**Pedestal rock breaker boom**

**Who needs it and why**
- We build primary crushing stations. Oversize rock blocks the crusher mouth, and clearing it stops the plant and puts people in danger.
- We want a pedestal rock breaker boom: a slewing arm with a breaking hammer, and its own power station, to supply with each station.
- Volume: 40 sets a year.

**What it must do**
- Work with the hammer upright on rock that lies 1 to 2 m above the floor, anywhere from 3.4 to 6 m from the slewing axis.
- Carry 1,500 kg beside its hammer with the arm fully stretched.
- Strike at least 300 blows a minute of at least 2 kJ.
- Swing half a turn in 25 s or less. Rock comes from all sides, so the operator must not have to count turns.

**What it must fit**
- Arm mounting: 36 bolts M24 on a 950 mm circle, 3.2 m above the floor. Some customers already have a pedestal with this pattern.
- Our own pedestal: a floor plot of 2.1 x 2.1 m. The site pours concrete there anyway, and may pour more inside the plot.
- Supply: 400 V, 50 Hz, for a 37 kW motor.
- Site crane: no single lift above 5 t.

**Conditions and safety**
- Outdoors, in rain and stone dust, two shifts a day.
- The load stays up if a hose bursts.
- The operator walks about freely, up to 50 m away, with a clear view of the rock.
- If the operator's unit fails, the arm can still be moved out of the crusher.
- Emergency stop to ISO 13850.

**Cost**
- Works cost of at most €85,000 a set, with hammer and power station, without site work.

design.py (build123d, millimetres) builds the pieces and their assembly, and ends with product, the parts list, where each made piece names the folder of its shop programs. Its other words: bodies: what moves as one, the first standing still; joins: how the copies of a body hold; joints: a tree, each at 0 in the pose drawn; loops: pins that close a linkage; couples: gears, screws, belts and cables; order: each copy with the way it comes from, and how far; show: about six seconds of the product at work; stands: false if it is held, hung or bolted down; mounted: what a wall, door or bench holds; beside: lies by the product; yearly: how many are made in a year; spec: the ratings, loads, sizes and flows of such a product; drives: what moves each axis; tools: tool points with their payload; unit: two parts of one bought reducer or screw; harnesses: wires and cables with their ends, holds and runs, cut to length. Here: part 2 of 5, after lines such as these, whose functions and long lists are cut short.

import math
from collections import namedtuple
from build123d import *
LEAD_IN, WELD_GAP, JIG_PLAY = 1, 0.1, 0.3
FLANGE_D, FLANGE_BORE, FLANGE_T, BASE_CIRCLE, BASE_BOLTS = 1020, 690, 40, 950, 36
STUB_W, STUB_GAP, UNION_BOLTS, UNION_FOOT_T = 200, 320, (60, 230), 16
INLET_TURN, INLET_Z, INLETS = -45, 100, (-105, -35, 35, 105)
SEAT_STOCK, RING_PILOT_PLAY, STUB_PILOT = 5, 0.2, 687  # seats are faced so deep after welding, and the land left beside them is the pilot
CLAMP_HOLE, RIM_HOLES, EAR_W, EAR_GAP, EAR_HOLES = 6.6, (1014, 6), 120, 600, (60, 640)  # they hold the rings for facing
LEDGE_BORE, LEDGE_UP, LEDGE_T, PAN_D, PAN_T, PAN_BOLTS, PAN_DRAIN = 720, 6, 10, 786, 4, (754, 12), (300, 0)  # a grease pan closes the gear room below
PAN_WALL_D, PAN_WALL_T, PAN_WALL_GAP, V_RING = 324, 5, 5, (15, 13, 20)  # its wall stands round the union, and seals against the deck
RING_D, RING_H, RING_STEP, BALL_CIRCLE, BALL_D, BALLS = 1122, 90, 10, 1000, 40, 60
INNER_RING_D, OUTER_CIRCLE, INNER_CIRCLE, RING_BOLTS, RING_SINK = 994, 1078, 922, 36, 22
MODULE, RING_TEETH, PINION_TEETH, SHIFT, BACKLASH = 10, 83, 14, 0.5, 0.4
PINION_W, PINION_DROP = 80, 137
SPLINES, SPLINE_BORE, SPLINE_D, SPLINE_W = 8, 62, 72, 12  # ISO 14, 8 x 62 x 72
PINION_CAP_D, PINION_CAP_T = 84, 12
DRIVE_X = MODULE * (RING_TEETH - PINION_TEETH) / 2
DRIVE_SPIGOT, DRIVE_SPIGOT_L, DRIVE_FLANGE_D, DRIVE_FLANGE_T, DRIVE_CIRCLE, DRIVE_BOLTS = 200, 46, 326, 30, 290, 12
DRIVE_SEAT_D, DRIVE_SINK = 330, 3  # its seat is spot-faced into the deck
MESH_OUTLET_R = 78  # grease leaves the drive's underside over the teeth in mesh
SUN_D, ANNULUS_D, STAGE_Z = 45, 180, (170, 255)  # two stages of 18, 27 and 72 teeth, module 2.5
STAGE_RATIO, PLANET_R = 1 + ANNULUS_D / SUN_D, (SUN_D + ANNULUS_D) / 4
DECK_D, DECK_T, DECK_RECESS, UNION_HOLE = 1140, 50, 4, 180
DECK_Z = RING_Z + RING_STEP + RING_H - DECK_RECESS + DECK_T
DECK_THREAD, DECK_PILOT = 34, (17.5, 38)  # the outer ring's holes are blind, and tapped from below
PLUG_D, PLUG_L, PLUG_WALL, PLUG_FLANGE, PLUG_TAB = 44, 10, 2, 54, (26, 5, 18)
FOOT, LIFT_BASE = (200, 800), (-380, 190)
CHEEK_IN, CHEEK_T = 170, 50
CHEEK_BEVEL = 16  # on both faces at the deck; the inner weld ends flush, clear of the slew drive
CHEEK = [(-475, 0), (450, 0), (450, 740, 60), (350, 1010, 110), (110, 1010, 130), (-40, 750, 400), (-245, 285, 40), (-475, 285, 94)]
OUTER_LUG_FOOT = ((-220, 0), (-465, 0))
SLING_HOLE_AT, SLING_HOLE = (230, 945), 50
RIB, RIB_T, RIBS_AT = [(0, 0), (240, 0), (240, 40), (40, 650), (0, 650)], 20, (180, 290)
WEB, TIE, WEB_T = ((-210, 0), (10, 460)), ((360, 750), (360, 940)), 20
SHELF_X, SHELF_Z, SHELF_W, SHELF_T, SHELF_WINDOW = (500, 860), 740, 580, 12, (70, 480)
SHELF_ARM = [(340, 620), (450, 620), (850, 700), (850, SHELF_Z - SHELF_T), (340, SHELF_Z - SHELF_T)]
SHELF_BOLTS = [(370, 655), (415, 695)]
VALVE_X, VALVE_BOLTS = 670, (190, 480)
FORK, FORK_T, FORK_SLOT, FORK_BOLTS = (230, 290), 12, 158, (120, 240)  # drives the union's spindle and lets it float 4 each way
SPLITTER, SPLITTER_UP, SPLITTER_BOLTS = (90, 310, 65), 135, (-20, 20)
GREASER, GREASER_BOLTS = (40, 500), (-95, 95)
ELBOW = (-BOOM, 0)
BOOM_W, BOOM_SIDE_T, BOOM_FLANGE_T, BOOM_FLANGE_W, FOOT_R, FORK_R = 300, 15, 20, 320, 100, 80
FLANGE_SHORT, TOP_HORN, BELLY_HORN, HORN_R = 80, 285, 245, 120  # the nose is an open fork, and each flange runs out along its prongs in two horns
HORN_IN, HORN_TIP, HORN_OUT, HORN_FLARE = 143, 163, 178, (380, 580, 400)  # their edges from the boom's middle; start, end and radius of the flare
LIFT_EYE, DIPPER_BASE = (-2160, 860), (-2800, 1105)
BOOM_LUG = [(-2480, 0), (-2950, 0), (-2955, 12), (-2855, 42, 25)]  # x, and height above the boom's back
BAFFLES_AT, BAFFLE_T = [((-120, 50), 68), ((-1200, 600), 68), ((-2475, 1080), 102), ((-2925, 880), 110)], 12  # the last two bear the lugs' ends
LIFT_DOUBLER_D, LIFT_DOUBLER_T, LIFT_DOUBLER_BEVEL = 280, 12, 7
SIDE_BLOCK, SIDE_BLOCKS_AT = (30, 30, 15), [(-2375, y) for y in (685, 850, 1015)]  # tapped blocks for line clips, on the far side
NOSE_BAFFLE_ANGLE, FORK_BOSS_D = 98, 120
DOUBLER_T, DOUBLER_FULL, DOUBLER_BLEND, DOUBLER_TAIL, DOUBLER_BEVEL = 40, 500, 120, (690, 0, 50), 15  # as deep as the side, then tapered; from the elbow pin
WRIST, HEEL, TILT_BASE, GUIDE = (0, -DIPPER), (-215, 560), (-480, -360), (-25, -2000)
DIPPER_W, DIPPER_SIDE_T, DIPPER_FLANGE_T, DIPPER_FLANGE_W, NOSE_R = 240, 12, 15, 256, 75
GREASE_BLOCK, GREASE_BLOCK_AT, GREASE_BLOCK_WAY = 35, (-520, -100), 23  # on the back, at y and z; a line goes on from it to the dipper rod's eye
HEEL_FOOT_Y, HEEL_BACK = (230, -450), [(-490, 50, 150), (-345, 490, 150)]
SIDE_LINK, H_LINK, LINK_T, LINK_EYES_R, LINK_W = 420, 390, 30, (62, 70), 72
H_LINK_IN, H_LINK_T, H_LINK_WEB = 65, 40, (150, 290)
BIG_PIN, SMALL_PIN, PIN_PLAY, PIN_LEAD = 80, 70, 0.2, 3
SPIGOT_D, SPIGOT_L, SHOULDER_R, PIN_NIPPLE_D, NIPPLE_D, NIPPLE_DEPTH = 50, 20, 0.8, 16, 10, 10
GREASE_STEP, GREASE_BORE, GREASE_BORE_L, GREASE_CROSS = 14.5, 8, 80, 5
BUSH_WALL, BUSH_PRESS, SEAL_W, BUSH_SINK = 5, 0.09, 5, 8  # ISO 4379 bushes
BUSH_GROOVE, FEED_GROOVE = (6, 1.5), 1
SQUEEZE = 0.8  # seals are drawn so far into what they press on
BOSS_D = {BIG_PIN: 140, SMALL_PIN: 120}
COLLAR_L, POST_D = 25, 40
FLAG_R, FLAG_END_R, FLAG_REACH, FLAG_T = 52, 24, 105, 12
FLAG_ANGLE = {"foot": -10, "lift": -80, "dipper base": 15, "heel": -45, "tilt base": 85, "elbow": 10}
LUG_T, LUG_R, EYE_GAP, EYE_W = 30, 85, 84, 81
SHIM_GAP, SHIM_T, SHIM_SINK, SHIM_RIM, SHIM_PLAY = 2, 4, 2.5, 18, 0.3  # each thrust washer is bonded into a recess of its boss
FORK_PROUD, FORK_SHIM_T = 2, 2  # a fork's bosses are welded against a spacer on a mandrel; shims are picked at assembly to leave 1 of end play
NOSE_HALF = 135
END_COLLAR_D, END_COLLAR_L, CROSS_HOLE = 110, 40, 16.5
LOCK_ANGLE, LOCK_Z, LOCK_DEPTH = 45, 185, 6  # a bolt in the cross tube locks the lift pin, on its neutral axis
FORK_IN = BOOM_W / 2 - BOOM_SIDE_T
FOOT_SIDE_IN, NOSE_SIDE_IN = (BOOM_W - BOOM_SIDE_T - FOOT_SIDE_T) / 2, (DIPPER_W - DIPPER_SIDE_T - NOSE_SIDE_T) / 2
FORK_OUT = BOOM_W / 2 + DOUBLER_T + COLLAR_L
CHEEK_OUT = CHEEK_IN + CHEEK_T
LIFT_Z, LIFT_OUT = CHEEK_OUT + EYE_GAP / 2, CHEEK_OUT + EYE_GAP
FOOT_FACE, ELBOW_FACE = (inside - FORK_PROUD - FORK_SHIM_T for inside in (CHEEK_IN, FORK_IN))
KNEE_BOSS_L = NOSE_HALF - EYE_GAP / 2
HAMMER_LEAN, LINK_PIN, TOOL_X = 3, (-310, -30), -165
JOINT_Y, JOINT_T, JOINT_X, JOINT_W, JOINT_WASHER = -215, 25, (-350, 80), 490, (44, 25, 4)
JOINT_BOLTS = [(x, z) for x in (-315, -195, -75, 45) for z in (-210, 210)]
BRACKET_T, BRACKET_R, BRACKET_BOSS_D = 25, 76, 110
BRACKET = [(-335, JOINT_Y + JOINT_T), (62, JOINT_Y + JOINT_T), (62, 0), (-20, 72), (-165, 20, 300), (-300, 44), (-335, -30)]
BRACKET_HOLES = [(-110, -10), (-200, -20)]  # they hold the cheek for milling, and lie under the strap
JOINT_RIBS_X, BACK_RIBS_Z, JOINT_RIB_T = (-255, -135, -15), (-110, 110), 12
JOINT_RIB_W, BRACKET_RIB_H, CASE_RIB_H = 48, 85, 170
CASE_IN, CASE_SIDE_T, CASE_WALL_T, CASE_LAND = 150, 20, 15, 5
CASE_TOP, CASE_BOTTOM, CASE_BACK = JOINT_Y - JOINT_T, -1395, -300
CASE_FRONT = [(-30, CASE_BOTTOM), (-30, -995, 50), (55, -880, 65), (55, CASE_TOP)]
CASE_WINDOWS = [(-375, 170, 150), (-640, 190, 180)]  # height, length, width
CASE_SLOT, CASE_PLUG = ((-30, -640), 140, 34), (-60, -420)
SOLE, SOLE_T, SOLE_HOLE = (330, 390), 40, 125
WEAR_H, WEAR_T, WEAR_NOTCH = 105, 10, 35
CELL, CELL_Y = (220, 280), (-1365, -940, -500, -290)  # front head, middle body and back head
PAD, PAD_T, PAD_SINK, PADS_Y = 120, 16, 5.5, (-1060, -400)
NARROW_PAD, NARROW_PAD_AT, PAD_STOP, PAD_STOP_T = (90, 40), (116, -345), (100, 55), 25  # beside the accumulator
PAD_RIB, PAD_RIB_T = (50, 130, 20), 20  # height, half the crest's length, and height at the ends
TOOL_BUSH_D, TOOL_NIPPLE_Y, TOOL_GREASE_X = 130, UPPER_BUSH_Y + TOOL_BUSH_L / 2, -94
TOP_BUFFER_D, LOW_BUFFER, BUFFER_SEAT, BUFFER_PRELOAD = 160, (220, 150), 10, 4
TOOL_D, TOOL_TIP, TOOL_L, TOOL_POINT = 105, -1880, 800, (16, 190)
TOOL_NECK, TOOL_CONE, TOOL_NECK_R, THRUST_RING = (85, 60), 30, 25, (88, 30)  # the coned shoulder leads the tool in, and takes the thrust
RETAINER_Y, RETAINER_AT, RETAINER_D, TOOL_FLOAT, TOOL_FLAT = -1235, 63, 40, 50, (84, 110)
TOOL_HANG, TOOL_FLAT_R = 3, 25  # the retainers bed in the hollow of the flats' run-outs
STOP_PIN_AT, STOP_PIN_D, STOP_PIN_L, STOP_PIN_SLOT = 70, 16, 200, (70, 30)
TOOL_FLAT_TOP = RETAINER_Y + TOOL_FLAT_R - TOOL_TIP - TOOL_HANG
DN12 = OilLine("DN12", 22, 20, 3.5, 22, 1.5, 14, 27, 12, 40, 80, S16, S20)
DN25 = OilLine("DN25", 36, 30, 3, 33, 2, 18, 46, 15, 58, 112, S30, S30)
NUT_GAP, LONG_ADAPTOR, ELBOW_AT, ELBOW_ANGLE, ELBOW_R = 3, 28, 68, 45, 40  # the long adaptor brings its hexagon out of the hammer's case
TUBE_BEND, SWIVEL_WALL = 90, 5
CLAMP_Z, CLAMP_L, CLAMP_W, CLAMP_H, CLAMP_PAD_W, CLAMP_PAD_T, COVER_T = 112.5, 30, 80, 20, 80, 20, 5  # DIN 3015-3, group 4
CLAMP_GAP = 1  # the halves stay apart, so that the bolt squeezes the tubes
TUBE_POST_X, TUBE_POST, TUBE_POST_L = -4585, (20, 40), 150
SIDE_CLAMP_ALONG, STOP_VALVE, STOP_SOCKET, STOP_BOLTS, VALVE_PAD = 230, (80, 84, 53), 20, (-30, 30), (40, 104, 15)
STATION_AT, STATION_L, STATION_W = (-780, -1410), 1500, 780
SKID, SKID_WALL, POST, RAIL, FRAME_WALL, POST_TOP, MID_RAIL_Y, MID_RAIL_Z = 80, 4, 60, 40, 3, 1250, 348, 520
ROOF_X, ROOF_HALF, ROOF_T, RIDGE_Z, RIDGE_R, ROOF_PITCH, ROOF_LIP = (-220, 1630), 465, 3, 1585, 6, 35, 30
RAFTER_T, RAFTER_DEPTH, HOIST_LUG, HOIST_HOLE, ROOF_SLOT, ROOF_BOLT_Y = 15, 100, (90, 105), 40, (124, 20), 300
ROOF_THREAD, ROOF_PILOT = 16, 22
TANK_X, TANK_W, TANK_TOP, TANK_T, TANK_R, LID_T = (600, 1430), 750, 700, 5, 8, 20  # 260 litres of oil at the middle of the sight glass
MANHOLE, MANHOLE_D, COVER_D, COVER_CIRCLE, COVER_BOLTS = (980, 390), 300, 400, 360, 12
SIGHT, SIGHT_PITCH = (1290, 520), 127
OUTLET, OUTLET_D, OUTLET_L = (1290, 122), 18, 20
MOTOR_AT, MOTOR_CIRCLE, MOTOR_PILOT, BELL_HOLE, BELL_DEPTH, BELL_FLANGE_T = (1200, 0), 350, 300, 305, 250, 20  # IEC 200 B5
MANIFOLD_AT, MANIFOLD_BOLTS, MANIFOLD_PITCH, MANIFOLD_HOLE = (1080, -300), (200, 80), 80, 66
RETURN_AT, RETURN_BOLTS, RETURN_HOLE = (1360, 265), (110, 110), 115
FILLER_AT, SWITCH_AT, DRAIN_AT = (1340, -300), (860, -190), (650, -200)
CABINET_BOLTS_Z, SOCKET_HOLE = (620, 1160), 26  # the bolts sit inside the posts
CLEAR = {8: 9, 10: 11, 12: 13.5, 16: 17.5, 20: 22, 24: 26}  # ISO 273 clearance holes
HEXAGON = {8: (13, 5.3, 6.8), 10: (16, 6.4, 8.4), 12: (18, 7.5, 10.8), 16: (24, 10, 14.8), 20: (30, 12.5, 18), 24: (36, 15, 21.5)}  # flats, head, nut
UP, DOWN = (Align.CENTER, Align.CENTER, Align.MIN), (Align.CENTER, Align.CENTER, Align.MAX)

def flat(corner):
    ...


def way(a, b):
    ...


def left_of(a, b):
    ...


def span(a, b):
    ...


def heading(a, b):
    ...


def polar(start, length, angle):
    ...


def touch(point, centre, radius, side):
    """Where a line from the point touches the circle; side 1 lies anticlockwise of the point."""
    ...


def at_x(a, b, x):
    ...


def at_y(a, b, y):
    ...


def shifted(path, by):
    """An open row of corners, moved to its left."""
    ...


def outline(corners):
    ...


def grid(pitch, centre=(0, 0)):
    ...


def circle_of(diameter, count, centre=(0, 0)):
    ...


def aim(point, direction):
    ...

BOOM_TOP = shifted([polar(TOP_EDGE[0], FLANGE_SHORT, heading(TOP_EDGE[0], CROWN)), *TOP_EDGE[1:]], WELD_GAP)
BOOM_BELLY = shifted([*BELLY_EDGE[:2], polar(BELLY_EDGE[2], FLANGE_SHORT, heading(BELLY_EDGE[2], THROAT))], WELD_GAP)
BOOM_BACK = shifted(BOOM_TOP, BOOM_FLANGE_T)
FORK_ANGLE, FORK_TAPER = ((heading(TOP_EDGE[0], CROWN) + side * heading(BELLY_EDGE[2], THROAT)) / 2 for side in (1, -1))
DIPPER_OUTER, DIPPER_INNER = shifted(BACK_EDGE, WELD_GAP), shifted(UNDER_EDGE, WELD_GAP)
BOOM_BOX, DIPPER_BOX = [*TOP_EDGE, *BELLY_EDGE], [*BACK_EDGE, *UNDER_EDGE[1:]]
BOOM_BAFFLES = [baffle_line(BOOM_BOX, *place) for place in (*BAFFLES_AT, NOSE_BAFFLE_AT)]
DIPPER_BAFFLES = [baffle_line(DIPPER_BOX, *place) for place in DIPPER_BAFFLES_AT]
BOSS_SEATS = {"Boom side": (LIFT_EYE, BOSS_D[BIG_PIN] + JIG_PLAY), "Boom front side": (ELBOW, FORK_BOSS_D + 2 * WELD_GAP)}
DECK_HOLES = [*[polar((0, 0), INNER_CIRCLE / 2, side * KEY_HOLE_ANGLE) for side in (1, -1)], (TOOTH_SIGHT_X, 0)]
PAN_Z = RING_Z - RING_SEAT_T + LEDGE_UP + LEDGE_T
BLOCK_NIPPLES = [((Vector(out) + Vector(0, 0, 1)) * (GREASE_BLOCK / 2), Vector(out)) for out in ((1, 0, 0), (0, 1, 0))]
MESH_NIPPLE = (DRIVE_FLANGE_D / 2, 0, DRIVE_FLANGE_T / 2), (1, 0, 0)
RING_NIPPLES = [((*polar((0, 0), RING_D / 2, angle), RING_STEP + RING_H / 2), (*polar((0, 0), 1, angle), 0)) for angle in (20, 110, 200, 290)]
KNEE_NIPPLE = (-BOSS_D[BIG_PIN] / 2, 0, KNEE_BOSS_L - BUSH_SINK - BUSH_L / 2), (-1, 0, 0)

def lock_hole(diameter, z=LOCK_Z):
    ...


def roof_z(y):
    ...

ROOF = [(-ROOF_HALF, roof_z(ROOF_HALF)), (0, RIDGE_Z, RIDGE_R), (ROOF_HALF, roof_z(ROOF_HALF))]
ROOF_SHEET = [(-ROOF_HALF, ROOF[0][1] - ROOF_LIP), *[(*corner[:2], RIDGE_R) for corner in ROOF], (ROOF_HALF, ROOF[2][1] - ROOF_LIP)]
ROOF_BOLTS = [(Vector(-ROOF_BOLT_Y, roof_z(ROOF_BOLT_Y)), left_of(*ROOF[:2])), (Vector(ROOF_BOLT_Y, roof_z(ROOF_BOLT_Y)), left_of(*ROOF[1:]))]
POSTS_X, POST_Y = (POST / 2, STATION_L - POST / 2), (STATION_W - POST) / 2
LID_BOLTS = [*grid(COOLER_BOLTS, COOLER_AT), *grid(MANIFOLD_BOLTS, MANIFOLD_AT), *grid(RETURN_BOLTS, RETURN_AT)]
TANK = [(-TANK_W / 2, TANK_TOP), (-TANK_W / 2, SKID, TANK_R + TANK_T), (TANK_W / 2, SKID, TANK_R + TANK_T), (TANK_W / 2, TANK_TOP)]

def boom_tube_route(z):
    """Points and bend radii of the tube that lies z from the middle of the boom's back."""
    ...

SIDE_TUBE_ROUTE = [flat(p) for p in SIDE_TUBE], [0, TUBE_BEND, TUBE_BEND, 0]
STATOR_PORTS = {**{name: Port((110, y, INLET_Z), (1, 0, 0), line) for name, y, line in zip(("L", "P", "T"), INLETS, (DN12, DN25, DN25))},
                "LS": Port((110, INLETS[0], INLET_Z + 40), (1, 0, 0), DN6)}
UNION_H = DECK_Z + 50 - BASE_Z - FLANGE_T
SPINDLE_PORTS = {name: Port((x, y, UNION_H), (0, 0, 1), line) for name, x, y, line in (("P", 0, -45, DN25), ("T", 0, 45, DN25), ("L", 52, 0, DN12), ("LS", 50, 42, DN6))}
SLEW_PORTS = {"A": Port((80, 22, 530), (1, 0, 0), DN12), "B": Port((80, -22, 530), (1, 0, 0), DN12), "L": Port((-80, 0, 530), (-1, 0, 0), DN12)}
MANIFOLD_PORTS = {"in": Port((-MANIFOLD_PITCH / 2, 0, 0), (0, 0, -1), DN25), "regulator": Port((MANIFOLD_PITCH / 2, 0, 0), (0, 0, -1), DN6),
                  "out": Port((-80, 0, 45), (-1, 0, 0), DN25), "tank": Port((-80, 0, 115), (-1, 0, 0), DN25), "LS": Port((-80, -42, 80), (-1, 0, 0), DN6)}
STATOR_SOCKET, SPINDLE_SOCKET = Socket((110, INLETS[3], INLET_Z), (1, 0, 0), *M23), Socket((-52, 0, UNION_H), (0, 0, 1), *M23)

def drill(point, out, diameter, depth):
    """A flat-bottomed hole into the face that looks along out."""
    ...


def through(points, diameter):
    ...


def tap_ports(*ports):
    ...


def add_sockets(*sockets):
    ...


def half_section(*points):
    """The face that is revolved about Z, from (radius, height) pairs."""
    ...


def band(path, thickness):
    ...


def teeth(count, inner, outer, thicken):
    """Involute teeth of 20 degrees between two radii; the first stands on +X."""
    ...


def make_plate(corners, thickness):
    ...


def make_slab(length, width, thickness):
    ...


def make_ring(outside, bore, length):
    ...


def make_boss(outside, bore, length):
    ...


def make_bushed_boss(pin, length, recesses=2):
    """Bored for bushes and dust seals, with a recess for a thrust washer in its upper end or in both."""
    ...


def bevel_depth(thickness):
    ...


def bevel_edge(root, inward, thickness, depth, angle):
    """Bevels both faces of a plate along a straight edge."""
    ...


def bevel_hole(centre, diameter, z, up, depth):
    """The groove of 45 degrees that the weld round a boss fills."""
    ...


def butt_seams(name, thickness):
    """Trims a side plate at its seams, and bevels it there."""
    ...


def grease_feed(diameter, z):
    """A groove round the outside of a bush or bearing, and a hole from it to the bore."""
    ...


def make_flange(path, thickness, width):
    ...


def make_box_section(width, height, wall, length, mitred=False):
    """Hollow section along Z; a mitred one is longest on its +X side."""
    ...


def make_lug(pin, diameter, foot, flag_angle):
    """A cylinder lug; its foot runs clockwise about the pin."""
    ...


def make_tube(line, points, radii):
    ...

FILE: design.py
def make_grease_pan():
    """It is bedded on its ledge in sealant once the base is machined."""
    with BuildPart() as pan:
        add(make_ring(PAN_D, PAN_WALL_D - 2 * PAN_WALL_T, PAN_T))
        through(circle_of(*PAN_BOLTS), CLEAR[8])
        through([PAN_DRAIN], OUTLET_D)
    return pan.part


def make_pan_wall():
    return make_ring(PAN_WALL_D, PAN_WALL_D - 2 * PAN_WALL_T, DECK_Z - DECK_T - PAN_WALL_GAP - PAN_Z - PAN_T)


def make_pinion():
    pitch_r = MODULE * PINION_TEETH / 2
    with BuildPart() as pinion:
        extrude(teeth(PINION_TEETH, pitch_r + MODULE * (SHIFT - 1.25), pitch_r + MODULE * (SHIFT + 1), -BACKLASH), PINION_W, dir=(0, 0, 1))
        extrude(spline(0), PINION_W, mode=Mode.SUBTRACT)
    return pinion.part


def spline(play):
    with BuildSketch() as section:
        Circle((SPLINE_BORE - play) / 2)
        with PolarLocations(0, SPLINES // 2, angular_range=180):
            Rectangle(SPLINE_D - play, SPLINE_W - play)
    return section.sketch


def make_pinion_cap():
    return make_ring(PINION_CAP_D, CLEAR[20], PINION_CAP_T)


# Turret

def make_deck():
    with BuildPart() as deck:
        Cylinder(DECK_D / 2, DECK_T, align=UP)
        with BuildSketch():  # the machined seat that centres the outer ring
            Circle(RING_D / 2)
            Circle(BALL_CIRCLE / 2, mode=Mode.SUBTRACT)
        extrude(amount=DECK_RECESS, mode=Mode.SUBTRACT)
        Hole(UNION_HOLE / 2)
        through([(DRIVE_X, 0)], DRIVE_SPIGOT)
        drill((DRIVE_X, 0, DECK_T), (0, 0, 1), DRIVE_SEAT_D, DRIVE_SINK)
        through(DECK_HOLES, PLUG_D)
        with Locations(*[(*point, DECK_RECESS) for point in circle_of(OUTER_CIRCLE, RING_BOLTS)]):
            Cylinder(20 / 2, DECK_THREAD, align=UP, mode=Mode.SUBTRACT)
            Cylinder(DECK_PILOT[0] / 2, DECK_PILOT[1], align=UP, mode=Mode.SUBTRACT)
        through(circle_of(DRIVE_CIRCLE, DRIVE_BOLTS, (DRIVE_X, 0)), 16)
        through(grid(FORK_BOLTS), 12)
    return deck.part


def make_cheek():
    with BuildPart() as cheek:
        extrude(outline(CHEEK), CHEEK_T)
        through([FOOT], BOSS_D[BIG_PIN] + 2 * WELD_GAP)
        through([LIFT_BASE], BIG_PIN)
        through([SLING_HOLE_AT], SLING_HOLE)
        through([*SHELF_BOLTS, *[(GREASER[0] + x, GREASER[1]) for x in GREASER_BOLTS]], 12)
        bevel_edge(flat(CHEEK[0]), left_of(*CHEEK[:2]), CHEEK_T, CHEEK_BEVEL, 45)
    return cheek.part


def make_cheek_collar():
    return make_boss(BOSS_D[BIG_PIN], BIG_PIN, FORK_PROUD + CHEEK_T + COLLAR_L)


def make_outer_lug():
    return make_lug(LIFT_BASE, BIG_PIN, OUTER_LUG_FOOT, FLAG_ANGLE["lift"])


def make_cheek_rib():
    return make_plate(RIB, RIB_T)


def make_turret_web():
    with BuildPart() as web:
        Box(span(*WEB), 2 * CHEEK_IN, WEB_T, align=UP)
        through([(SPLITTER_UP - span(*WEB) / 2, y) for y in SPLITTER_BOLTS], 12)
    return web.part


def make_turret_tie():
    return make_slab(span(*TIE), 2 * CHEEK_IN, WEB_T)


def make_shelf():
    with BuildPart() as shelf:
        with BuildSketch():
            with Locations((sum(SHELF_X) / 2, 0)):
                RectangleRounded(SHELF_X[1] - SHELF_X[0], SHELF_W, 2 * SHELF_T)
            with Locations((VALVE_X, 0)):
                RectangleRounded(*SHELF_WINDOW, SHELF_T, mode=Mode.SUBTRACT)
        extrude(amount=SHELF_T)
        through(grid(VALVE_BOLTS, (VALVE_X, 0)), 10)
    return shelf.part


def make_shelf_arm():
    with BuildPart() as arm:
        extrude(outline(SHELF_ARM), SHELF_T)
        through(SHELF_BOLTS, CLEAR[12])
    return arm.part


def make_union_fork():
    with BuildPart() as fork:
        with BuildSketch():
            RectangleRounded(*FORK, FORK_T)
            RectangleRounded(UNION_HOLE, FORK_SLOT, FORK_T, mode=Mode.SUBTRACT)
        extrude(amount=FORK_T)
        through(grid(FORK_BOLTS), CLEAR[12])
    return fork.part


# Boom

def make_boom_side(name, thickness=BOOM_SIDE_T):
    """One of the four plates of a side."""
    with BuildPart() as side:
        with BuildSketch():
            add(outline(BOOM_BOX))
            Circle(FOOT_R)
            with Locations(ELBOW):
                Circle(FORK_R)
        extrude(amount=thickness)
        Hole((BOSS_D[BIG_PIN] + JIG_PLAY) / 2)
        for centre, diameter in BOSS_SEATS.values():
            through([centre], diameter)
            for z, up in ((0, -1), (thickness, 1)):
                bevel_hole(centre, diameter, z, up, bevel_depth(thickness))
        butt_seams(name, thickness)
    return side.part


def flange_plan(length, horn):
    """A flange of the boom as it lies flat, from the tips of its horns."""
    half = [(horn, HORN_IN, HORN_R), (0, HORN_IN), (0, HORN_TIP), (horn - HORN_R, HORN_OUT, HORN_FLARE[2]), (HORN_FLARE[0], HORN_OUT, HORN_FLARE[2]),
            (HORN_FLARE[1], BOOM_FLANGE_W / 2, HORN_FLARE[2]), (length, BOOM_FLANGE_W / 2)]
    return outline([*half, *[(c[0], -c[1], *c[2:]) for c in half[::-1]]])


def make_boom_flange(path, nose, horn):
    """The nose is the plane that its straight end lies on."""
    with BuildPart() as flange:
        extrude(band(path, BOOM_FLANGE_T), BOOM_FLANGE_W / 2, both=True)
        with Locations(nose):
            Box(2 * HORN_FLARE[0], 2 * HORN_OUT, 4 * BOOM_FLANGE_T, mode=Mode.SUBTRACT)
        extrude(nose * flange_plan(HORN_FLARE[1] + HORN_R, horn), BOOM_FLANGE_T)
    return flange.part


def make_boom_top():
    return make_boom_flange(BOOM_TOP, Plane(flat(BOOM_TOP[0]), x_dir=way(*BOOM_TOP[:2]), z_dir=left_of(*BOOM_TOP[:2])), TOP_HORN)


def make_boom_belly():
    return make_boom_flange(BOOM_BELLY, Plane(flat(BOOM_BELLY[2]), x_dir=-way(*BOOM_BELLY[1:]), z_dir=left_of(*BOOM_BELLY[1:])), BELLY_HORN)


def make_boom_baffle(index):
    return make_slab(span(*BOOM_BAFFLES[index]), 2 * (FORK_IN if index else FOOT_SIDE_IN), BAFFLE_T)


def make_lift_doubler():
    seat = BOSS_SEATS["Boom side"][1]
    with BuildPart() as doubler:
        add(make_ring(LIFT_DOUBLER_D, seat, LIFT_DOUBLER_T))
        bevel_hole((0, 0), seat, LIFT_DOUBLER_T, 1, LIFT_DOUBLER_BEVEL)
    return doubler.part


def make_fork_doubler():
    """Its edges lie flush with the side's, so that the horns of both flanges are welded to it; X is the middle line of the prong."""
    seat, start = BOSS_SEATS["Boom front side"][1], polar((0, 0), FORK_R, 90 + FORK_TAPER)
    edge = [start, (*polar(start, DOUBLER_FULL, FORK_TAPER), DOUBLER_BLEND)]
    with BuildPart() as doubler:
        with BuildSketch():
            add(outline([*edge, DOUBLER_TAIL, *[(c[0], -c[1], *c[2:]) for c in edge[::-1]]]))
            Circle(FORK_R)
        extrude(amount=DOUBLER_T)
        Hole(seat / 2)
        bevel_hole((0, 0), seat, DOUBLER_T, 1, DOUBLER_BEVEL)
    return doubler.part


def make_boom_lug():
    foot = [(*at_x(*shifted(BOOM_BACK, height)[:2], x), *radius) for x, height, *radius in BOOM_LUG]
    return make_lug(DIPPER_BASE, SMALL_PIN, foot, FLAG_ANGLE["dipper base"])


def make_side_block():
    with BuildPart() as block:
        Box(*SIDE_BLOCK, align=UP)
        Hole(10 / 2)
    return block.part


def make_foot_boss():
    return make_bushed_boss(BIG_PIN, 2 * (FOOT_FACE - SHIM_GAP))


def make_cross_tube():
    with BuildPart() as tube:
        add(make_boss(BOSS_D[BIG_PIN], BIG_PIN, 2 * CHEEK_OUT))
        drill(*lock_hole(BOSS_D[BIG_PIN], CHEEK_OUT + LOCK_Z), 16, BIG_PIN / 2)
    return tube.part


def make_fork_boss():
    return make_boss(FORK_BOSS_D, BIG_PIN, FORK_PROUD + FORK_OUT - FORK_IN)


# Dipper

def make_dipper_side(name, thickness=DIPPER_SIDE_T):
    """One of the two plates of a side."""
    with BuildPart() as side:
        with BuildSketch():
            add(outline(DIPPER_BOX))
            with Locations(WRIST):
                Circle(NOSE_R)
        extrude(amount=thickness)
        Hole(BOSS_D[BIG_PIN] / 2 + WELD_GAP)
        through([GUIDE, WRIST], BOSS_D[SMALL_PIN] + 2 * WELD_GAP)
        butt_seams(name, thickness)
    return side.part


def make_dipper_back():
    return make_flange(DIPPER_OUTER, DIPPER_FLANGE_T, DIPPER_FLANGE_W)


def make_dipper_belly():
    return make_flange(DIPPER_INNER, DIPPER_FLANGE_T, DIPPER_FLANGE_W)


def make_dipper_baffle(index):
    return make_slab(span(*DIPPER_BAFFLES[index]), 2 * NOSE_SIDE_IN if index else DIPPER_W - 2 * DIPPER_SIDE_T, BAFFLE_T)


def make_heel_plate():
    """It wraps the dipper's head, and carries the dipper rod's pin and the tilt cylinder's."""
    lift = DIPPER_FLANGE_T + WELD_GAP
    head, corner, belly = shifted(DIPPER_INNER, lift)[:3]
    back = shifted(DIPPER_OUTER, lift)
    foot = [at_y(corner, belly, HEEL_FOOT_Y[0]), corner, head, *back[:0:-1], at_y(*back[:2], HEEL_FOOT_Y[1])]
    with BuildPart() as heel:
        with BuildSketch():
            add(outline([*foot, touch(foot[-1], TILT_BASE, LUG_R, -1), touch(HEEL_BACK[0], TILT_BASE, LUG_R, 1), *HEEL_BACK,
                         touch(HEEL_BACK[1], HEEL, LUG_R, -1), touch(foot[0], HEEL, LUG_R, 1)]))
            with Locations(HEEL, TILT_BASE):
                Circle(LUG_R)
        extrude(amount=LUG_T)
        through([HEEL, TILT_BASE], SMALL_PIN)
        through([polar(HEEL, FLAG_REACH, FLAG_ANGLE["heel"]), polar(TILT_BASE, FLAG_REACH, FLAG_ANGLE["tilt base"])], 16)
    return heel.part


def make_grease_block():
    with BuildPart() as block:
        Box(GREASE_BLOCK, GREASE_BLOCK, GREASE_BLOCK, align=UP)
        for point, out in BLOCK_NIPPLES:
            drill(point, out, NIPPLE_D, NIPPLE_DEPTH)
            drill(point, out, NIPPLE_D - 1, GREASE_BLOCK_WAY)
            with Locations(aim(point - out * GREASE_BLOCK_WAY, out)):
                Cone(0, (NIPPLE_D - 1) / 2, 0.3 * (NIPPLE_D - 1), align=DOWN, mode=Mode.SUBTRACT)
    return block.part


def make_elbow_boss():
    return make_bushed_boss(BIG_PIN, 2 * (ELBOW_FACE - SHIM_GAP))


def make_nose_boss():
    return make_bushed_boss(SMALL_PIN, 2 * NOSE_HALF)


# Linkage

def dog_bone(length, radii):
    with BuildSketch() as link:
        Rectangle(length, LINK_W, align=(Align.MIN, Align.CENTER))
        for x, radius in zip((0, length), radii):
            with Locations((x, 0)):
                Circle(radius)
        fillet([v for v in link.vertices() if abs(abs(v.Y) - LINK_W / 2) < 0.01], LINK_W)
    return link.sketch


def make_side_link():
    with BuildPart() as link:
        extrude(dog_bone(SIDE_LINK, LINK_EYES_R), LINK_T)
        Hole(SMALL_PIN / 2)
        through([(SIDE_LINK, 0)], BIG_PIN)
        through([(FLAG_REACH, 0), (SIDE_LINK - FLAG_REACH, 0)], 16)
    return link.part


def saddled(length, bosses):
    """A bar that fits between two bosses of these diameters."""
    with BuildSketch() as bar:
        Rectangle(length, LINK_W, align=(Align.MIN, Align.CENTER))
        for x, diameter in zip((0, length), bosses):
            with Locations((x, 0)):
                Circle(diameter / 2 + WELD_GAP, mode=Mode.SUBTRACT)
    return bar.sketch


def make_link_bar():
    with BuildPart() as bar:
        extrude(saddled(H_LINK, (BOSS_D[BIG_PIN], BOSS_D[SMALL_PIN])), H_LINK_T)
    return bar.part


def make_link_web():
    return make_slab(H_LINK_WEB[1] - H_LINK_WEB[0], 2 * H_LINK_IN, WEB_T)


def make_knee_boss():
    """It has a nipple of its own, as its pin is not drilled."""
    with BuildPart() as boss:
        add(make_bushed_boss(BIG_PIN, KNEE_BOSS_L, recesses=1))
        drill(*KNEE_NIPPLE, NIPPLE_D, NIPPLE_DEPTH)
        drill(*KNEE_NIPPLE, NIPPLE_D - 1, BIG_PIN / 2)
    return boss.part


# Pivots

def grease_depth(length, outlet):
    return length / 2 - outlet + SPIGOT_L + GREASE_CROSS


def make_pin(diameter, length, collar, outlet):
    """Its flag is welded on the spigot; grease goes down the middle, and out between the bushes or into the groove of an eye's bearing."""
    with BuildPart() as pin:
        with Locations((0, 0, length)):
            Cylinder((diameter - PIN_PLAY) / 2, length + collar + PIN_LEAD, align=DOWN)
        chamfer(pin.edges().sort_by(Axis.Z)[0], PIN_LEAD)
        Cylinder(SPIGOT_D / 2, length + SPIGOT_L, align=UP)
        chamfer(pin.edges().sort_by(Axis.Z)[-1], LEAD_IN)
        fillet(pin.edges().filter_by(GeomType.CIRCLE).filter_by_position(Axis.Z, length - 1, length + 1).sort_by(SortBy.RADIUS)[0], SHOULDER_R)
        if outlet is not None:
            deepest = grease_depth(length, outlet)
            for size, depth in ((GREASE_BORE, deepest), (GREASE_STEP, deepest - GREASE_BORE_L), (PIN_NIPPLE_D, NIPPLE_DEPTH)):
                drill((0, 0, length + SPIGOT_L), (0, 0, 1), size, depth)
            with Locations((0, 0, length + SPIGOT_L - deepest + GREASE_BORE_L)):
                Cone(0, GREASE_STEP / 2, 0.3 * GREASE_STEP, align=DOWN, mode=Mode.SUBTRACT)
            drill((diameter / 2, 0, length / 2 + outlet), (1, 0, 0), GREASE_CROSS, diameter / 2)
        if collar:
            drill((0, diameter / 2, -collar / 2), (0, 1, 0), CROSS_HOLE, diameter)
    return pin.part


def make_lift_pin():
    with BuildPart() as pin:
        Cylinder((BIG_PIN - PIN_PLAY) / 2, 2 * (LIFT_OUT + END_COLLAR_L + PIN_LEAD))
        chamfer(pin.edges().filter_by(GeomType.CIRCLE), PIN_LEAD)
        for side in (-1, 1):
            drill((BIG_PIN / 2, 0, side * (LIFT_OUT + END_COLLAR_L / 2)), (1, 0, 0), CROSS_HOLE, BIG_PIN)
        drill(*lock_hole(BIG_PIN), CROSS_HOLE, LOCK_DEPTH)
    return pin.part


def make_end_collar(pin):
    with BuildPart() as collar:
        add(make_boss(END_COLLAR_D, pin, END_COLLAR_L))
        drill((END_COLLAR_D / 2, 0, END_COLLAR_L / 2), (1, 0, 0), CROSS_HOLE, END_COLLAR_D)
    return collar.part


def make_pin_flag():
    with BuildPart() as flag:
        with BuildSketch():
            slant = math.degrees(math.acos((FLAG_R - FLAG_END_R) / FLAG_REACH))
            end = (FLAG_REACH, 0)
            Polygon(polar((0, 0), FLAG_R, slant), polar((0, 0), FLAG_R, -slant), polar(end, FLAG_END_R, -slant), polar(end, FLAG_END_R, slant), align=None)
            Circle(FLAG_R)
            with Locations(end):
                Circle(FLAG_END_R)
        extrude(amount=FLAG_T)
        Hole(SPIGOT_D / 2 + SHOULDER_R)
        through([end], CLEAR[16])
    return flag.part


def make_flag_post():
    return make_ring(POST_D, 16, COLLAR_L)


def make_bush(pin, length, fed=False):
    """A fed bush takes its grease from outside."""
    with BuildPart() as bush:
        add(make_boss(pin + 2 * BUSH_WALL + BUSH_PRESS, pin, length))
        with Locations((0, 0, length / 2)):  # grease groove
            Cylinder(pin / 2 + BUSH_GROOVE[1], BUSH_GROOVE[0], mode=Mode.SUBTRACT)
        if fed:
            grease_feed(pin + 2 * BUSH_WALL, length / 2)
    return bush.part


def make_fork_shim(pin):
    return make_ring(pin + 2 * SHIM_RIM, pin + SHIM_PLAY, FORK_SHIM_T)


def make_thrust_washer(pin):
    return make_ring(pin + 2 * SHIM_RIM - SHIM_PLAY, pin + 1, SHIM_T)


# Hammer bracket and case; level plates are drawn with Y across the arm

def joint_plate():
    with BuildSketch() as plate:
        with Locations((sum(JOINT_X) / 2, 0)):
            RectangleRounded(JOINT_X[1] - JOINT_X[0], JOINT_W, JOINT_T)
        with Locations(*JOINT_BOLTS):
            Circle(CLEAR[24] / 2, mode=Mode.SUBTRACT)
    return plate.sketch


def make_bracket_plate():
    with BuildPart() as plate:
        extrude(joint_plate(), JOINT_T)
    return plate.part


def make_bracket_cheek():
    with BuildPart() as cheek:
        with BuildSketch():
            add(outline(BRACKET))
            with Locations((0, 0), LINK_PIN):
                Circle(BRACKET_R)
        extrude(amount=BRACKET_T)
        through([(0, 0), LINK_PIN], BRACKET_BOSS_D + 2 * WELD_GAP)
        through(BRACKET_HOLES, CLAMP_HOLE)
    return cheek.part


def make_bracket_collar():
    return make_boss(BRACKET_BOSS_D, SMALL_PIN, FORK_PROUD + BRACKET_T + COLLAR_L)


def make_bracket_strap():
    """It stiffens the cheek from collar to collar, and takes the flags' bolts."""
    length = span((0, 0), LINK_PIN)
    with BuildPart() as strap:
        extrude(saddled(length, 2 * [BRACKET_BOSS_D]), COLLAR_L)
        through([(FLAG_REACH, 0), (length - FLAG_REACH, 0)], 16)
    return strap.part


def make_joint_rib(height):
    return make_plate([(0, 0), (JOINT_RIB_W, 0), (JOINT_RIB_W, JOINT_RIB_T), (JOINT_RIB_T, height), (0, height)], JOINT_RIB_T)


def make_case_flange():
    back, front = CASE_BACK + CASE_WALL_T, CASE_FRONT[-1][0] - CASE_WALL_T
    with BuildPart() as flange:
        extrude(joint_plate(), JOINT_T)
        with BuildSketch():
            with Locations(((back + front) / 2, 0)):
                RectangleRounded(front - back, 2 * CASE_IN, CASE_WALL_T)
        extrude(amount=JOINT_T, mode=Mode.SUBTRACT)
    return flange.part


def make_case_side():
    back = CASE_BACK - CASE_LAND
    with BuildPart() as side:
        with BuildSketch():
            add(outline([(back, CASE_TOP), (back, CASE_BOTTOM), *shifted(CASE_FRONT, -CASE_LAND)]))
            with Locations(CASE_SLOT[0]):
                SlotOverall(*CASE_SLOT[1:], rotation=90, mode=Mode.SUBTRACT)
        extrude(amount=CASE_SIDE_T)
        through([CASE_PLUG, (TOOL_X - RETAINER_AT, RETAINER_Y), (TOOL_X + RETAINER_AT, RETAINER_Y)], PLUG_D)
    return side.part


def make_case_back():
    with BuildPart() as back:
        Box(CASE_TOP - CASE_BOTTOM, 2 * CASE_IN, CASE_WALL_T, align=UP)
        through([((CASE_TOP + CASE_BOTTOM) / 2 - RETAINER_Y, y) for y in (-STOP_PIN_AT, STOP_PIN_AT)], STOP_PIN_SLOT[1])  # for a drift
        through([((CASE_TOP + CASE_BOTTOM) / 2 - TOOL_NIPPLE_Y, 0)], STOP_PIN_SLOT[1])  # for the grease gun
    return back.part


def make_case_front():
    with BuildPart() as front:
        extrude(band(CASE_FRONT, CASE_WALL_T), CASE_IN, both=True)
        with BuildSketch(Plane.YZ.offset(CASE_FRONT[-1][0])):
            for y, length, width in CASE_WINDOWS:
                with Locations((y, 0)):
                    RectangleRounded(length, width, 2 * CASE_WALL_T)
        extrude(amount=-CASE_WALL_T, mode=Mode.SUBTRACT)
        with BuildSketch(Plane.YZ.offset(CASE_FRONT[0][0])):
            with Locations((RETAINER_Y, -STOP_PIN_AT), (RETAINER_Y, STOP_PIN_AT)):
                SlotOverall(*STOP_PIN_SLOT)
        extrude(amount=-CASE_WALL_T, mode=Mode.SUBTRACT)
    return front.part


def make_case_sole():
    with BuildPart() as sole:
        with BuildSketch():
            RectangleRounded(*SOLE, JOINT_T)
        extrude(amount=SOLE_T)
        Hole(SOLE_HOLE / 2)
    return sole.part


def make_wear_plate():
    half = TOOL_X - CASE_BACK - CASE_LAND
    return make_plate([(-half, 0), (half, 0), (half, WEAR_H, WEAR_T), (WEAR_NOTCH, WEAR_H), (0, WEAR_H - WEAR_NOTCH, WEAR_T),
                       (-WEAR_NOTCH, WEAR_H), (-half, WEAR_H, WEAR_T)], WEAR_T)


def make_guide_pad():
    return make_slab(PAD, PAD, PAD_T)


def make_narrow_pad():
    return make_slab(*NARROW_PAD, PAD_T)


def make_pad_stop():
    return make_slab(*PAD_STOP, PAD_STOP_T)


def make_pad_rib():
    """It stands across a wall of the case, and bridges the wall's welds to reach the sides' edges."""
    end = CASE_IN + CASE_SIDE_T
    half = [(CASE_IN - CASE_LAND, 0), (CASE_IN, -CASE_LAND), (end, -CASE_LAND), (end, -PAD_RIB[2]), (PAD_RIB[1], -PAD_RIB[0])]
    return make_plate([*half, *[(-x, y) for x, y in half[::-1]]], PAD_RIB_T)


def make_top_buffer():
    with BuildPart() as buffer:
        Cylinder(TOP_BUFFER_D / 2, JOINT_Y - CELL_Y[3] + BUFFER_SEAT + BUFFER_PRELOAD, align=UP)
    return buffer.part


def make_low_buffer():
    return make_ring(*LOW_BUFFER, CELL_Y[0] - CASE_BOTTOM)


def on_tool_cone(diameter):
    """Radius, and height above the tool's tip, of a point on its shoulder."""
    return diameter / 2, TOOL_L - TOOL_NECK[1] + (TOOL_D - diameter) / 2 / math.tan(math.radians(TOOL_CONE))

def make_moil_point():
    radius = (TOOL_D - 2 * PIN_PLAY) / 2
    with BuildPart() as tool:
        revolve(half_section((0, 0), (TOOL_POINT[0] / 2, 0), (radius, TOOL_POINT[1]), on_tool_cone(2 * radius),
                             (*on_tool_cone(TOOL_NECK[0]), TOOL_NECK_R), (TOOL_NECK[0] / 2, TOOL_L), (0, TOOL_L)), Axis.Z)
        chamfer(tool.edges().sort_by(Axis.Z)[-1], PIN_LEAD)
        with BuildSketch(Plane.XZ):
            with Locations((0, TOOL_FLAT_TOP - TOOL_FLAT[1] / 2)), GridLocations(TOOL_FLAT[0] + TOOL_D, 0, 2, 1):
                RectangleRounded(TOOL_D, TOOL_FLAT[1], TOOL_FLAT_R)
        extrude(amount=radius, both=True, mode=Mode.SUBTRACT)
    return tool.part


# Tubes and their clamps

def make_boom_tube(line, z):
    return make_tube(line, *boom_tube_route(z))


def make_side_tube():
    return make_tube(DN25, *SIDE_TUBE_ROUTE)


def make_clamp_pad():
    with BuildPart() as pad:
        Box(CLAMP_L, CLAMP_PAD_W, CLAMP_PAD_T, align=UP)
        Hole(8 / 2)
    return pad.part


def make_tube_post():
    return make_slab(*TUBE_POST, TUBE_POST_L)


def make_clamp_cover(bolts):
    with BuildPart() as cover:
        with BuildSketch():
            RectangleRounded(CLAMP_L, CLAMP_W + (bolts - 1) * CLAMP_Z, COVER_T)
            with GridLocations(0, CLAMP_Z, 1, bolts):
                Circle(CLEAR[8] / 2, mode=Mode.SUBTRACT)
        extrude(amount=COVER_T)
    return cover.part


def make_valve_pad():
    with BuildPart() as pad:
        Box(*VALVE_PAD, align=UP)
        through([(0, y) for y in STOP_BOLTS], 10)
    return pad.part


# Power station; rafter, roof and tank are drawn in the gable's plane, with Z along the station

def make_skid(length):
    return make_box_section(SKID, SKID, SKID_WALL, length, mitred=True)


def make_tank_bearer():
    return make_box_section(SKID, SKID, SKID_WALL, STATION_W - 2 * SKID)


def make_rear_post():
    return make_box_section(POST, POST, FRAME_WALL, POST_TOP - SKID)


def make_front_post():
    with BuildPart() as post:
        add(make_rear_post())
        for z in CABINET_BOLTS_Z:
            drill((POST / 2, 0, z - SKID), (1, 0, 0), CLEAR[10], POST)
            drill((POST / 2, 0, z - SKID), (1, 0, 0), SOCKET_HOLE, FRAME_WALL)
    return post.part


def make_eave_rail():
    return make_box_section(RAIL, RAIL, FRAME_WALL, STATION_L - 2 * POST)


def make_mid_rail():
    return make_box_section(RAIL, RAIL, FRAME_WALL, TANK_X[0] + TANK_T - POST)


def make_rafter():
    half, lug, top = STATION_W / 2, HOIST_LUG[0] / 2, RIDGE_Z + HOIST_LUG[1]
    side = [(half - POST, POST_TOP), (half, POST_TOP), (half, roof_z(half)), (lug, roof_z(lug)), (lug, top, HOIST_HOLE / 2)]
    with BuildPart() as rafter:
        extrude(outline([(0, RIDGE_Z - RAFTER_DEPTH, POST), *side, *[(-c[0], *c[1:]) for c in side[::-1]]]), RAFTER_T)
        through([(0, top - lug)], HOIST_HOLE)
        for point, out in ROOF_BOLTS:
            drill(point + Vector(0, 0, RAFTER_T / 2), out, 8, ROOF_THREAD)
            drill(point + Vector(0, 0, RAFTER_T / 2), out, 6.8, ROOF_PILOT)
    return rafter.part


def make_roof():
    with BuildPart() as roof:
        extrude(Pos(0, 0, ROOF_X[0]) * band(ROOF_SHEET, ROOF_T), ROOF_X[1] - ROOF_X[0])
        for x in POSTS_X:
            for point, out in ROOF_BOLTS:
                drill(point + out * ROOF_T + Vector(0, 0, x), out, CLEAR[8], ROOF_T)
            ends = [polar(ROOF[1], ROOF_SLOT[0] / 2, heading(ROOF[1], eave)) for eave in ROOF[::2]]
            slot = band(shifted([ends[0], ROOF[1], ends[1]], -1), ROOF_T + 2)
            extrude(Pos(0, 0, x) * slot, ROOF_SLOT[1] / 2, both=True, mode=Mode.SUBTRACT)
    return roof.part


def make_tank_shell():
    with BuildPart() as shell:
        extrude(Pos(0, 0, TANK_X[0]) * band(TANK, TANK_T), TANK_X[1] - TANK_X[0])
        drill((-TANK_W / 2, MANHOLE[1], MANHOLE[0]), (-1, 0, 0), MANHOLE_D, TANK_T)
        drill((-TANK_W / 2, OUTLET[1], OUTLET[0]), (-1, 0, 0), OUTLET_D, TANK_T)
        for side in (-1, 1):
            drill((-TANK_W / 2, SIGHT[1] + side * SIGHT_PITCH / 2, SIGHT[0]), (-1, 0, 0), CLEAR[12], TANK_T)
    return shell.part


def make_drain_boss():
    return make_ring(POST_D, DN12.thread, OUTLET_L)


def make_tank_end():
    return make_plate(shifted(TANK, TANK_T + WELD_GAP), TANK_T)


def make_tank_lid():
    with BuildPart() as lid:
        with BuildSketch():
            with Locations((sum(TANK_X) / 2, 0)):
                RectangleRounded(TANK_X[1] - TANK_X[0] + LID_T, TANK_W + LID_T, TANK_R)
        extrude(amount=LID_T)
        through([MOTOR_AT], BELL_HOLE)
        through(circle_of(MOTOR_CIRCLE, 4, MOTOR_AT), 16)
        through([flat(MANIFOLD_AT) + flat(MANIFOLD_PORTS[name].at) for name in ("in", "regulator")], MANIFOLD_HOLE)
        through([RETURN_AT], RETURN_HOLE)
        through(LID_BOLTS, 10)
        through([FILLER_AT], DN25.thread)
        through([SWITCH_AT, DRAIN_AT], DN12.thread)
    return lid.part


def make_manhole_disc(thickness, bolt_hole, open_middle=True):
    """The tapped ring, the gasket and the cover of the cleaning opening."""
    with BuildPart() as disc:
        Cylinder(COVER_D / 2, thickness, align=UP)
        if open_middle:
            Hole(MANHOLE_D / 2)
        through(circle_of(COVER_CIRCLE, COVER_BOLTS), bolt_hole)
    return disc.part


# Standard parts

def make_bolt(size, length):
    with BuildPart() as bolt:
        with BuildSketch():
            RegularPolygon(HEXAGON[size][0] / 2, 6, major_radius=False)
        extrude(amount=HEXAGON[size][1])
        Cylinder(size / 2, length, align=DOWN)
    return bolt.part


def make_nut(size, locking=False):
    with BuildPart() as nut:
        with BuildSketch():
            RegularPolygon(HEXAGON[size][0] / 2, 6, major_radius=False)
        extrude(amount=HEXAGON[size][2])
        if locking:
            Cylinder(0.47 * HEXAGON[size][0], HEXAGON[size][2] + 0.3 * size, align=UP)
        Hole(size / 2)
    return nut.part


def make_cap_screw(size, length):
    with BuildPart() as screw:
        Cylinder(0.75 * size, size, align=UP)
        Cylinder(size / 2, length, align=DOWN)
        with BuildSketch(Plane.XY.offset(size)):
            RegularPolygon(0.425 * size, 6, major_radius=False)
        extrude(amount=-size / 2, mode=Mode.SUBTRACT)
    return screw.part


def make_grease_nipple(size):
    with BuildPart() as nipple:
        revolve(half_section((0, -5.5), (size / 2, -5.5), (size / 2, 0), (2.5, 3), (2.5, 5.8), (3.25, 6.8), (3.25, 7.9), (1.6, 10.5), (0, 10.5)), Axis.Z)
        with BuildSketch():
            RegularPolygon((size + 1) / 2, 6, major_radius=False)
        extrude(amount=3)
    return nipple.part


def make_spring_pin():
    """ISO 8752, as it sits; it is 0.5 larger before it is driven in."""
    with BuildPart() as pin:
        add(make_ring(STOP_PIN_D + BUSH_PRESS, STOP_PIN_D - 6, STOP_PIN_L))
        Box(STOP_PIN_D, 1, STOP_PIN_L, align=(Align.MIN, Align.CENTER, Align.MIN), mode=Mode.SUBTRACT)
    return pin.part


def make_drain_plug():
    with BuildPart() as plug:
        with BuildSketch():
            RegularPolygon(DN12.hexagon / 2, 6, major_radius=False)
        extrude(amount=10)
        Cylinder(DN12.thread / 2, DN12.stud, align=DOWN)
    return plug.part


def make_plug():
    """A hollow skirt under a flange with a pull tab."""
    with BuildPart() as plug:
        Cylinder((PLUG_D + SQUEEZE) / 2, PLUG_L, align=DOWN)
        chamfer(plug.edges().sort_by(Axis.Z)[0], LEAD_IN)
        Cylinder(PLUG_D / 2 - PLUG_WALL, PLUG_L, align=DOWN, mode=Mode.SUBTRACT)
        Cylinder(PLUG_FLANGE / 2, PLUG_WALL, align=UP)
        Box(*PLUG_TAB, align=UP)
    return plug.part


def make_dust_seal(pin):
    return make_ring(pin + 2 * BUSH_WALL + SQUEEZE / 2, pin - PIN_PLAY - 2 * SQUEEZE, SEAL_W)


def make_v_ring():
    """V-325A as it sits, stretched by a tenth on to the pan's wall, flush with its rim. It is 25 high when free; the face at Z = 0 bends its lip down."""
    bore, (width, body, height) = (PAN_WALL_D - SQUEEZE) / 2, V_RING
    with BuildPart() as seal:
        revolve(half_section((bore, -height), (bore + width / 2, -height), (bore + width, body - height), (bore + 4, body - height), (bore + width, -2),
                             (bore + width - 1, SQUEEZE), (bore, -PAN_WALL_GAP)), Axis.Z)
    return seal.part


def hexagon(flats, z, height):
    with BuildSketch(mode=Mode.PRIVATE) as section:
        RegularPolygon(flats / 2, 6, major_radius=False)
    extrude(Pos(0, 0, z) * section.sketch, height)


def cone_face(line):
    """How far a short adaptor stands out of its port."""
    return line.hexagon_h + line.hose_cone.length


def hose_mouth(line, bent=False):
    """Where the hose leaves its ferrule, seen from the port or the tube's end."""
    return Pos(0, 0, ELBOW_AT) * Rot(0, ELBOW_ANGLE, 0) * Pos(0, 0, ELBOW_R / 2 + line.ferrule) if bent else Pos(0, 0, line.length)


def ferrule(line, bent=False):
    with Locations(hose_mouth(line, bent)):
        Cylinder(line.hose / 2 + 3, line.ferrule, align=DOWN)


def union_nut(line):
    hexagon(line.hose_cone.flats, line.hexagon_h + NUT_GAP, line.hose_cone.height)
    drill((0, 0, cone_face(line)), (0, 0, 1), line.hose_cone.thread, line.hose_cone.length)


def make_adaptor(line, neck=0):
    """A stud for the port, a hexagon, and the cone that a nut goes on."""
    with BuildPart() as adaptor:
        Cylinder(line.thread / 2, line.stud, align=DOWN)
        Cylinder(line.hose_cone.thread / 2, neck + cone_face(line), align=UP)
        hexagon(line.hexagon, neck, line.hexagon_h)
        Hole(line.tube / 2 - line.wall)
    return adaptor.part


def make_hose_end(line, bent=False, swivel=False):
    mouth_at = hose_mouth(line, bent) * Pos(0, 0, -line.ferrule)
    nipple = [Vector(0, 0, cone_face(line)), *[Vector(0, 0, ELBOW_AT)] * bent, mouth_at.position]
    with BuildPart() as end:
        union_nut(line)
        Hole(line.tube / 2 - line.wall)
        add(make_tube(line, nipple, [0, *[ELBOW_R] * bent, 0]))
        ferrule(line, bent)
        if swivel:  # a sealed ball race, which takes the twist out of a working hose
            with Locations(mouth_at):
                Cylinder(line.hose / 2 + SWIVEL_WALL, line.stud, align=UP)
    return end.part


def make_tube_coupling(line):
    cone = line.tube_cone
    with BuildPart() as coupling:
        hexagon(cone.flats, -cone.height, cone.height)
        Cylinder(line.tube / 2, line.length, align=UP)
        Cylinder(cone.thread / 2, NUT_GAP, align=UP)
        hexagon(cone.flats - 4, NUT_GAP, line.hexagon_h)
        Hole(line.tube / 2 - line.wall)
        drill((0, 0, 0), (0, 0, 1), line.tube, cone.height)
        ferrule(line)
    return coupling.part


def make_clamp_half(*grooves):
    """Half of a twin tube clamp, with the tubes' axes at Z = 0; a groove is (distance from the bolt, tube)."""
    with BuildPart() as half:
        with Locations((0, 0, -CLAMP_H)):
            Box(CLAMP_L, CLAMP_W, CLAMP_H - CLAMP_GAP / 2, align=UP)
        Hole(CLEAR[8] / 2)
        for y, line in grooves:
            drill((CLAMP_L / 2, y, 0), (1, 0, 0), line.tube, CLAMP_L)
    return half.part


# Slewing ring, from the inner ring's underside

def raceway():
    with Locations((0, 0, (RING_H + RING_STEP) / 2)):
        Torus(BALL_CIRCLE / 2, BALL_D / 2 + 0.2, mode=Mode.SUBTRACT)


def make_inner_ring():
    pitch_r = MODULE * RING_TEETH / 2
    with BuildPart() as ring:
        Cylinder((INNER_RING_D - RING_PILOT_PLAY) / 2, RING_H, align=UP)
        raceway()
        extrude(teeth(RING_TEETH, pitch_r + MODULE * (SHIFT - 0.8), pitch_r + MODULE * (SHIFT + 1.25), BACKLASH), RING_H, dir=(0, 0, 1), mode=Mode.SUBTRACT)
        with Locations(*[(*p, RING_H) for p in circle_of(INNER_CIRCLE, RING_BOLTS)]):
            CounterBoreHole(CLEAR[20] / 2, 16.5, RING_SINK)
    return ring.part


def make_outer_ring():
    with BuildPart() as ring:
        with Locations((0, 0, RING_STEP)):
            Cylinder((RING_D - RING_PILOT_PLAY) / 2, RING_H, align=UP)
        Hole(BALL_CIRCLE / 2 + 3)
        raceway()
        through(circle_of(OUTER_CIRCLE, RING_BOLTS), CLEAR[20])
        for point, out in RING_NIPPLES:
            drill(point, out, 2 * NIPPLE_D, 1)
            drill(point, out, NIPPLE_D, NIPPLE_DEPTH)
    return ring.part


def make_ball_row():
    with BuildPart() as row:
        Cylinder(BALL_CIRCLE / 2 + 1.5, BALL_D / 2)
        Hole(BALL_CIRCLE / 2 - 1.5)
        with PolarLocations(BALL_CIRCLE / 2, BALLS):
            Sphere(BALL_D / 2)
    return row.part


# Slew drive, from the deck's top

def make_reducer_housing():
    spigot, flange, low = DRIVE_SPIGOT / 2 - 0.1, DRIVE_FLANGE_D / 2, -DRIVE_SPIGOT_L
    with BuildPart() as housing:
        revolve(half_section((50, low), (spigot - 1, low), (spigot, low + 1), (spigot, 0), (flange, 0), (flange, DRIVE_FLANGE_T), (105, DRIVE_FLANGE_T, 8), (105, 110),
                             (122, 130), (122, 165), (92, 165), (92, 135), (57.5, 125), (57.5, 95), (52, 95), (52, 5), (57.5, 5), (57.5, -20), (50, -20)), Axis.Z)
        through(circle_of(DRIVE_CIRCLE, DRIVE_BOLTS), CLEAR[16])
        drill(*MESH_NIPPLE, NIPPLE_D, NIPPLE_DEPTH)
        drill(*MESH_NIPPLE, GREASE_CROSS, flange - MESH_OUTLET_R)
        drill((MESH_OUTLET_R, 0, low), (0, 0, -1), GREASE_BORE, DRIVE_SPIGOT_L + DRIVE_FLANGE_T / 2 + GREASE_CROSS)
    return housing.part


def carrier(z, pin_length):
    with Locations((0, 0, z)):
        Cylinder(78, 18, align=DOWN)
        with PolarLocations(PLANET_R, 3):
            Cylinder(15, pin_length, align=UP)


def make_output_shaft():
    with BuildPart() as shaft:
        extrude(Pos(0, 0, 1 - PINION_DROP) * spline(0.1), PINION_W)
        with Locations((0, 0, PINION_W - PINION_DROP)):
            Cylinder(37.5, STAGE_Z[0] + PINION_DROP - PINION_W, align=UP)
        carrier(STAGE_Z[0], 55)
        drill((0, 0, 1 - PINION_DROP), (0, 0, -1), 20, 45)
    return shaft.part


def make_first_carrier():
    with BuildPart() as stage:
        with Locations((0, 0, STAGE_Z[0] + 0.5)):
            Cylinder(SUN_D / 2, STAGE_Z[1] - STAGE_Z[0] - 1, align=UP)
        carrier(STAGE_Z[1], 35)
    return stage.part


def make_slew_motor():
    """Brake housing, barrel room, and the port block with its two crossover relief valves."""
    with BuildPart() as motor:
        revolve(half_section((20.1, 300), (122, 300), (122, 322), (98, 322), (98, 490), (88, 500), (0, 500), (0, 480), (66, 480), (66, 400), (86, 400), (86, 330), (20.1, 330)), Axis.Z)
        with Locations((0, 0, 500)):
            Box(160, 110, 60, align=UP)
        with Locations((-30, 0, 530), (30, 0, 530)):
            Cylinder(17, 190, rotation=(90, 0, 0))
        with Locations(*[(*p, 322) for p in circle_of(222, 12)]):
            Cylinder(9, 12, align=UP)
        tap_ports(*SLEW_PORTS.values())
    return motor.part


def make_motor_barrel():
    """The first sun, the shaft and the barrel with its nine pistons."""
    with BuildPart() as barrel:
        revolve(half_section((0, STAGE_Z[1] + 0.5), (SUN_D / 2, STAGE_Z[1] + 0.5), (SUN_D / 2, 295), (20, 295), (20, 365), (58, 365), (58, 479.9), (0, 479.9)), Axis.Z)
        for x, y in circle_of(80, 9):
            with Locations((x, y, 365)):
                Cylinder(10, 16 - x / 5, align=DOWN)
    return barrel.part


# Rotary union with its slip ring, from the base flange's top

def make_union_body():
    with BuildPart() as body:
        with Locations((0, 0, -FLANGE_T - SEAT_STOCK)):
            Box(190, 270, UNION_FOOT_T, align=UP)
            Cylinder(90, 260 + FLANGE_T + SEAT_STOCK, align=UP)
        through(grid(UNION_BOLTS), CLEAR[12])
        with Locations((80, 0, INLET_Z + 10)):
            Box(60, 270, 90)
        drill((0, 0, 260), (0, 0, 1), 120, 240)
        drill((0, 0, 32), (0, 0, 1), 140, 12)
        tap_ports(*STATOR_PORTS.values())
        add_sockets(STATOR_SOCKET)
    return body.part


def make_union_spindle():
    with BuildPart() as spindle:
        revolve(half_section((0, 20.1), (69, 20.1), (69, 31.9), (59.9, 31.9), (59.9, 260.1), (85, 260.1), (85, UNION_H), (0, UNION_H)), Axis.Z)
        for z in (60, INLET_Z, 160, 200):  # oil galleries
            revolve(half_section((48, z - 12), (60, z - 12), (60, z + 12), (48, z + 12)), Axis.Z, mode=Mode.SUBTRACT)
        with Locations((0, -95, UNION_H), (0, 95, UNION_H)):
            Box(170, 40, 60, align=DOWN, mode=Mode.SUBTRACT)
        tap_ports(*SPINDLE_PORTS.values())
        add_sockets(SPINDLE_SOCKET)
    return spindle.part
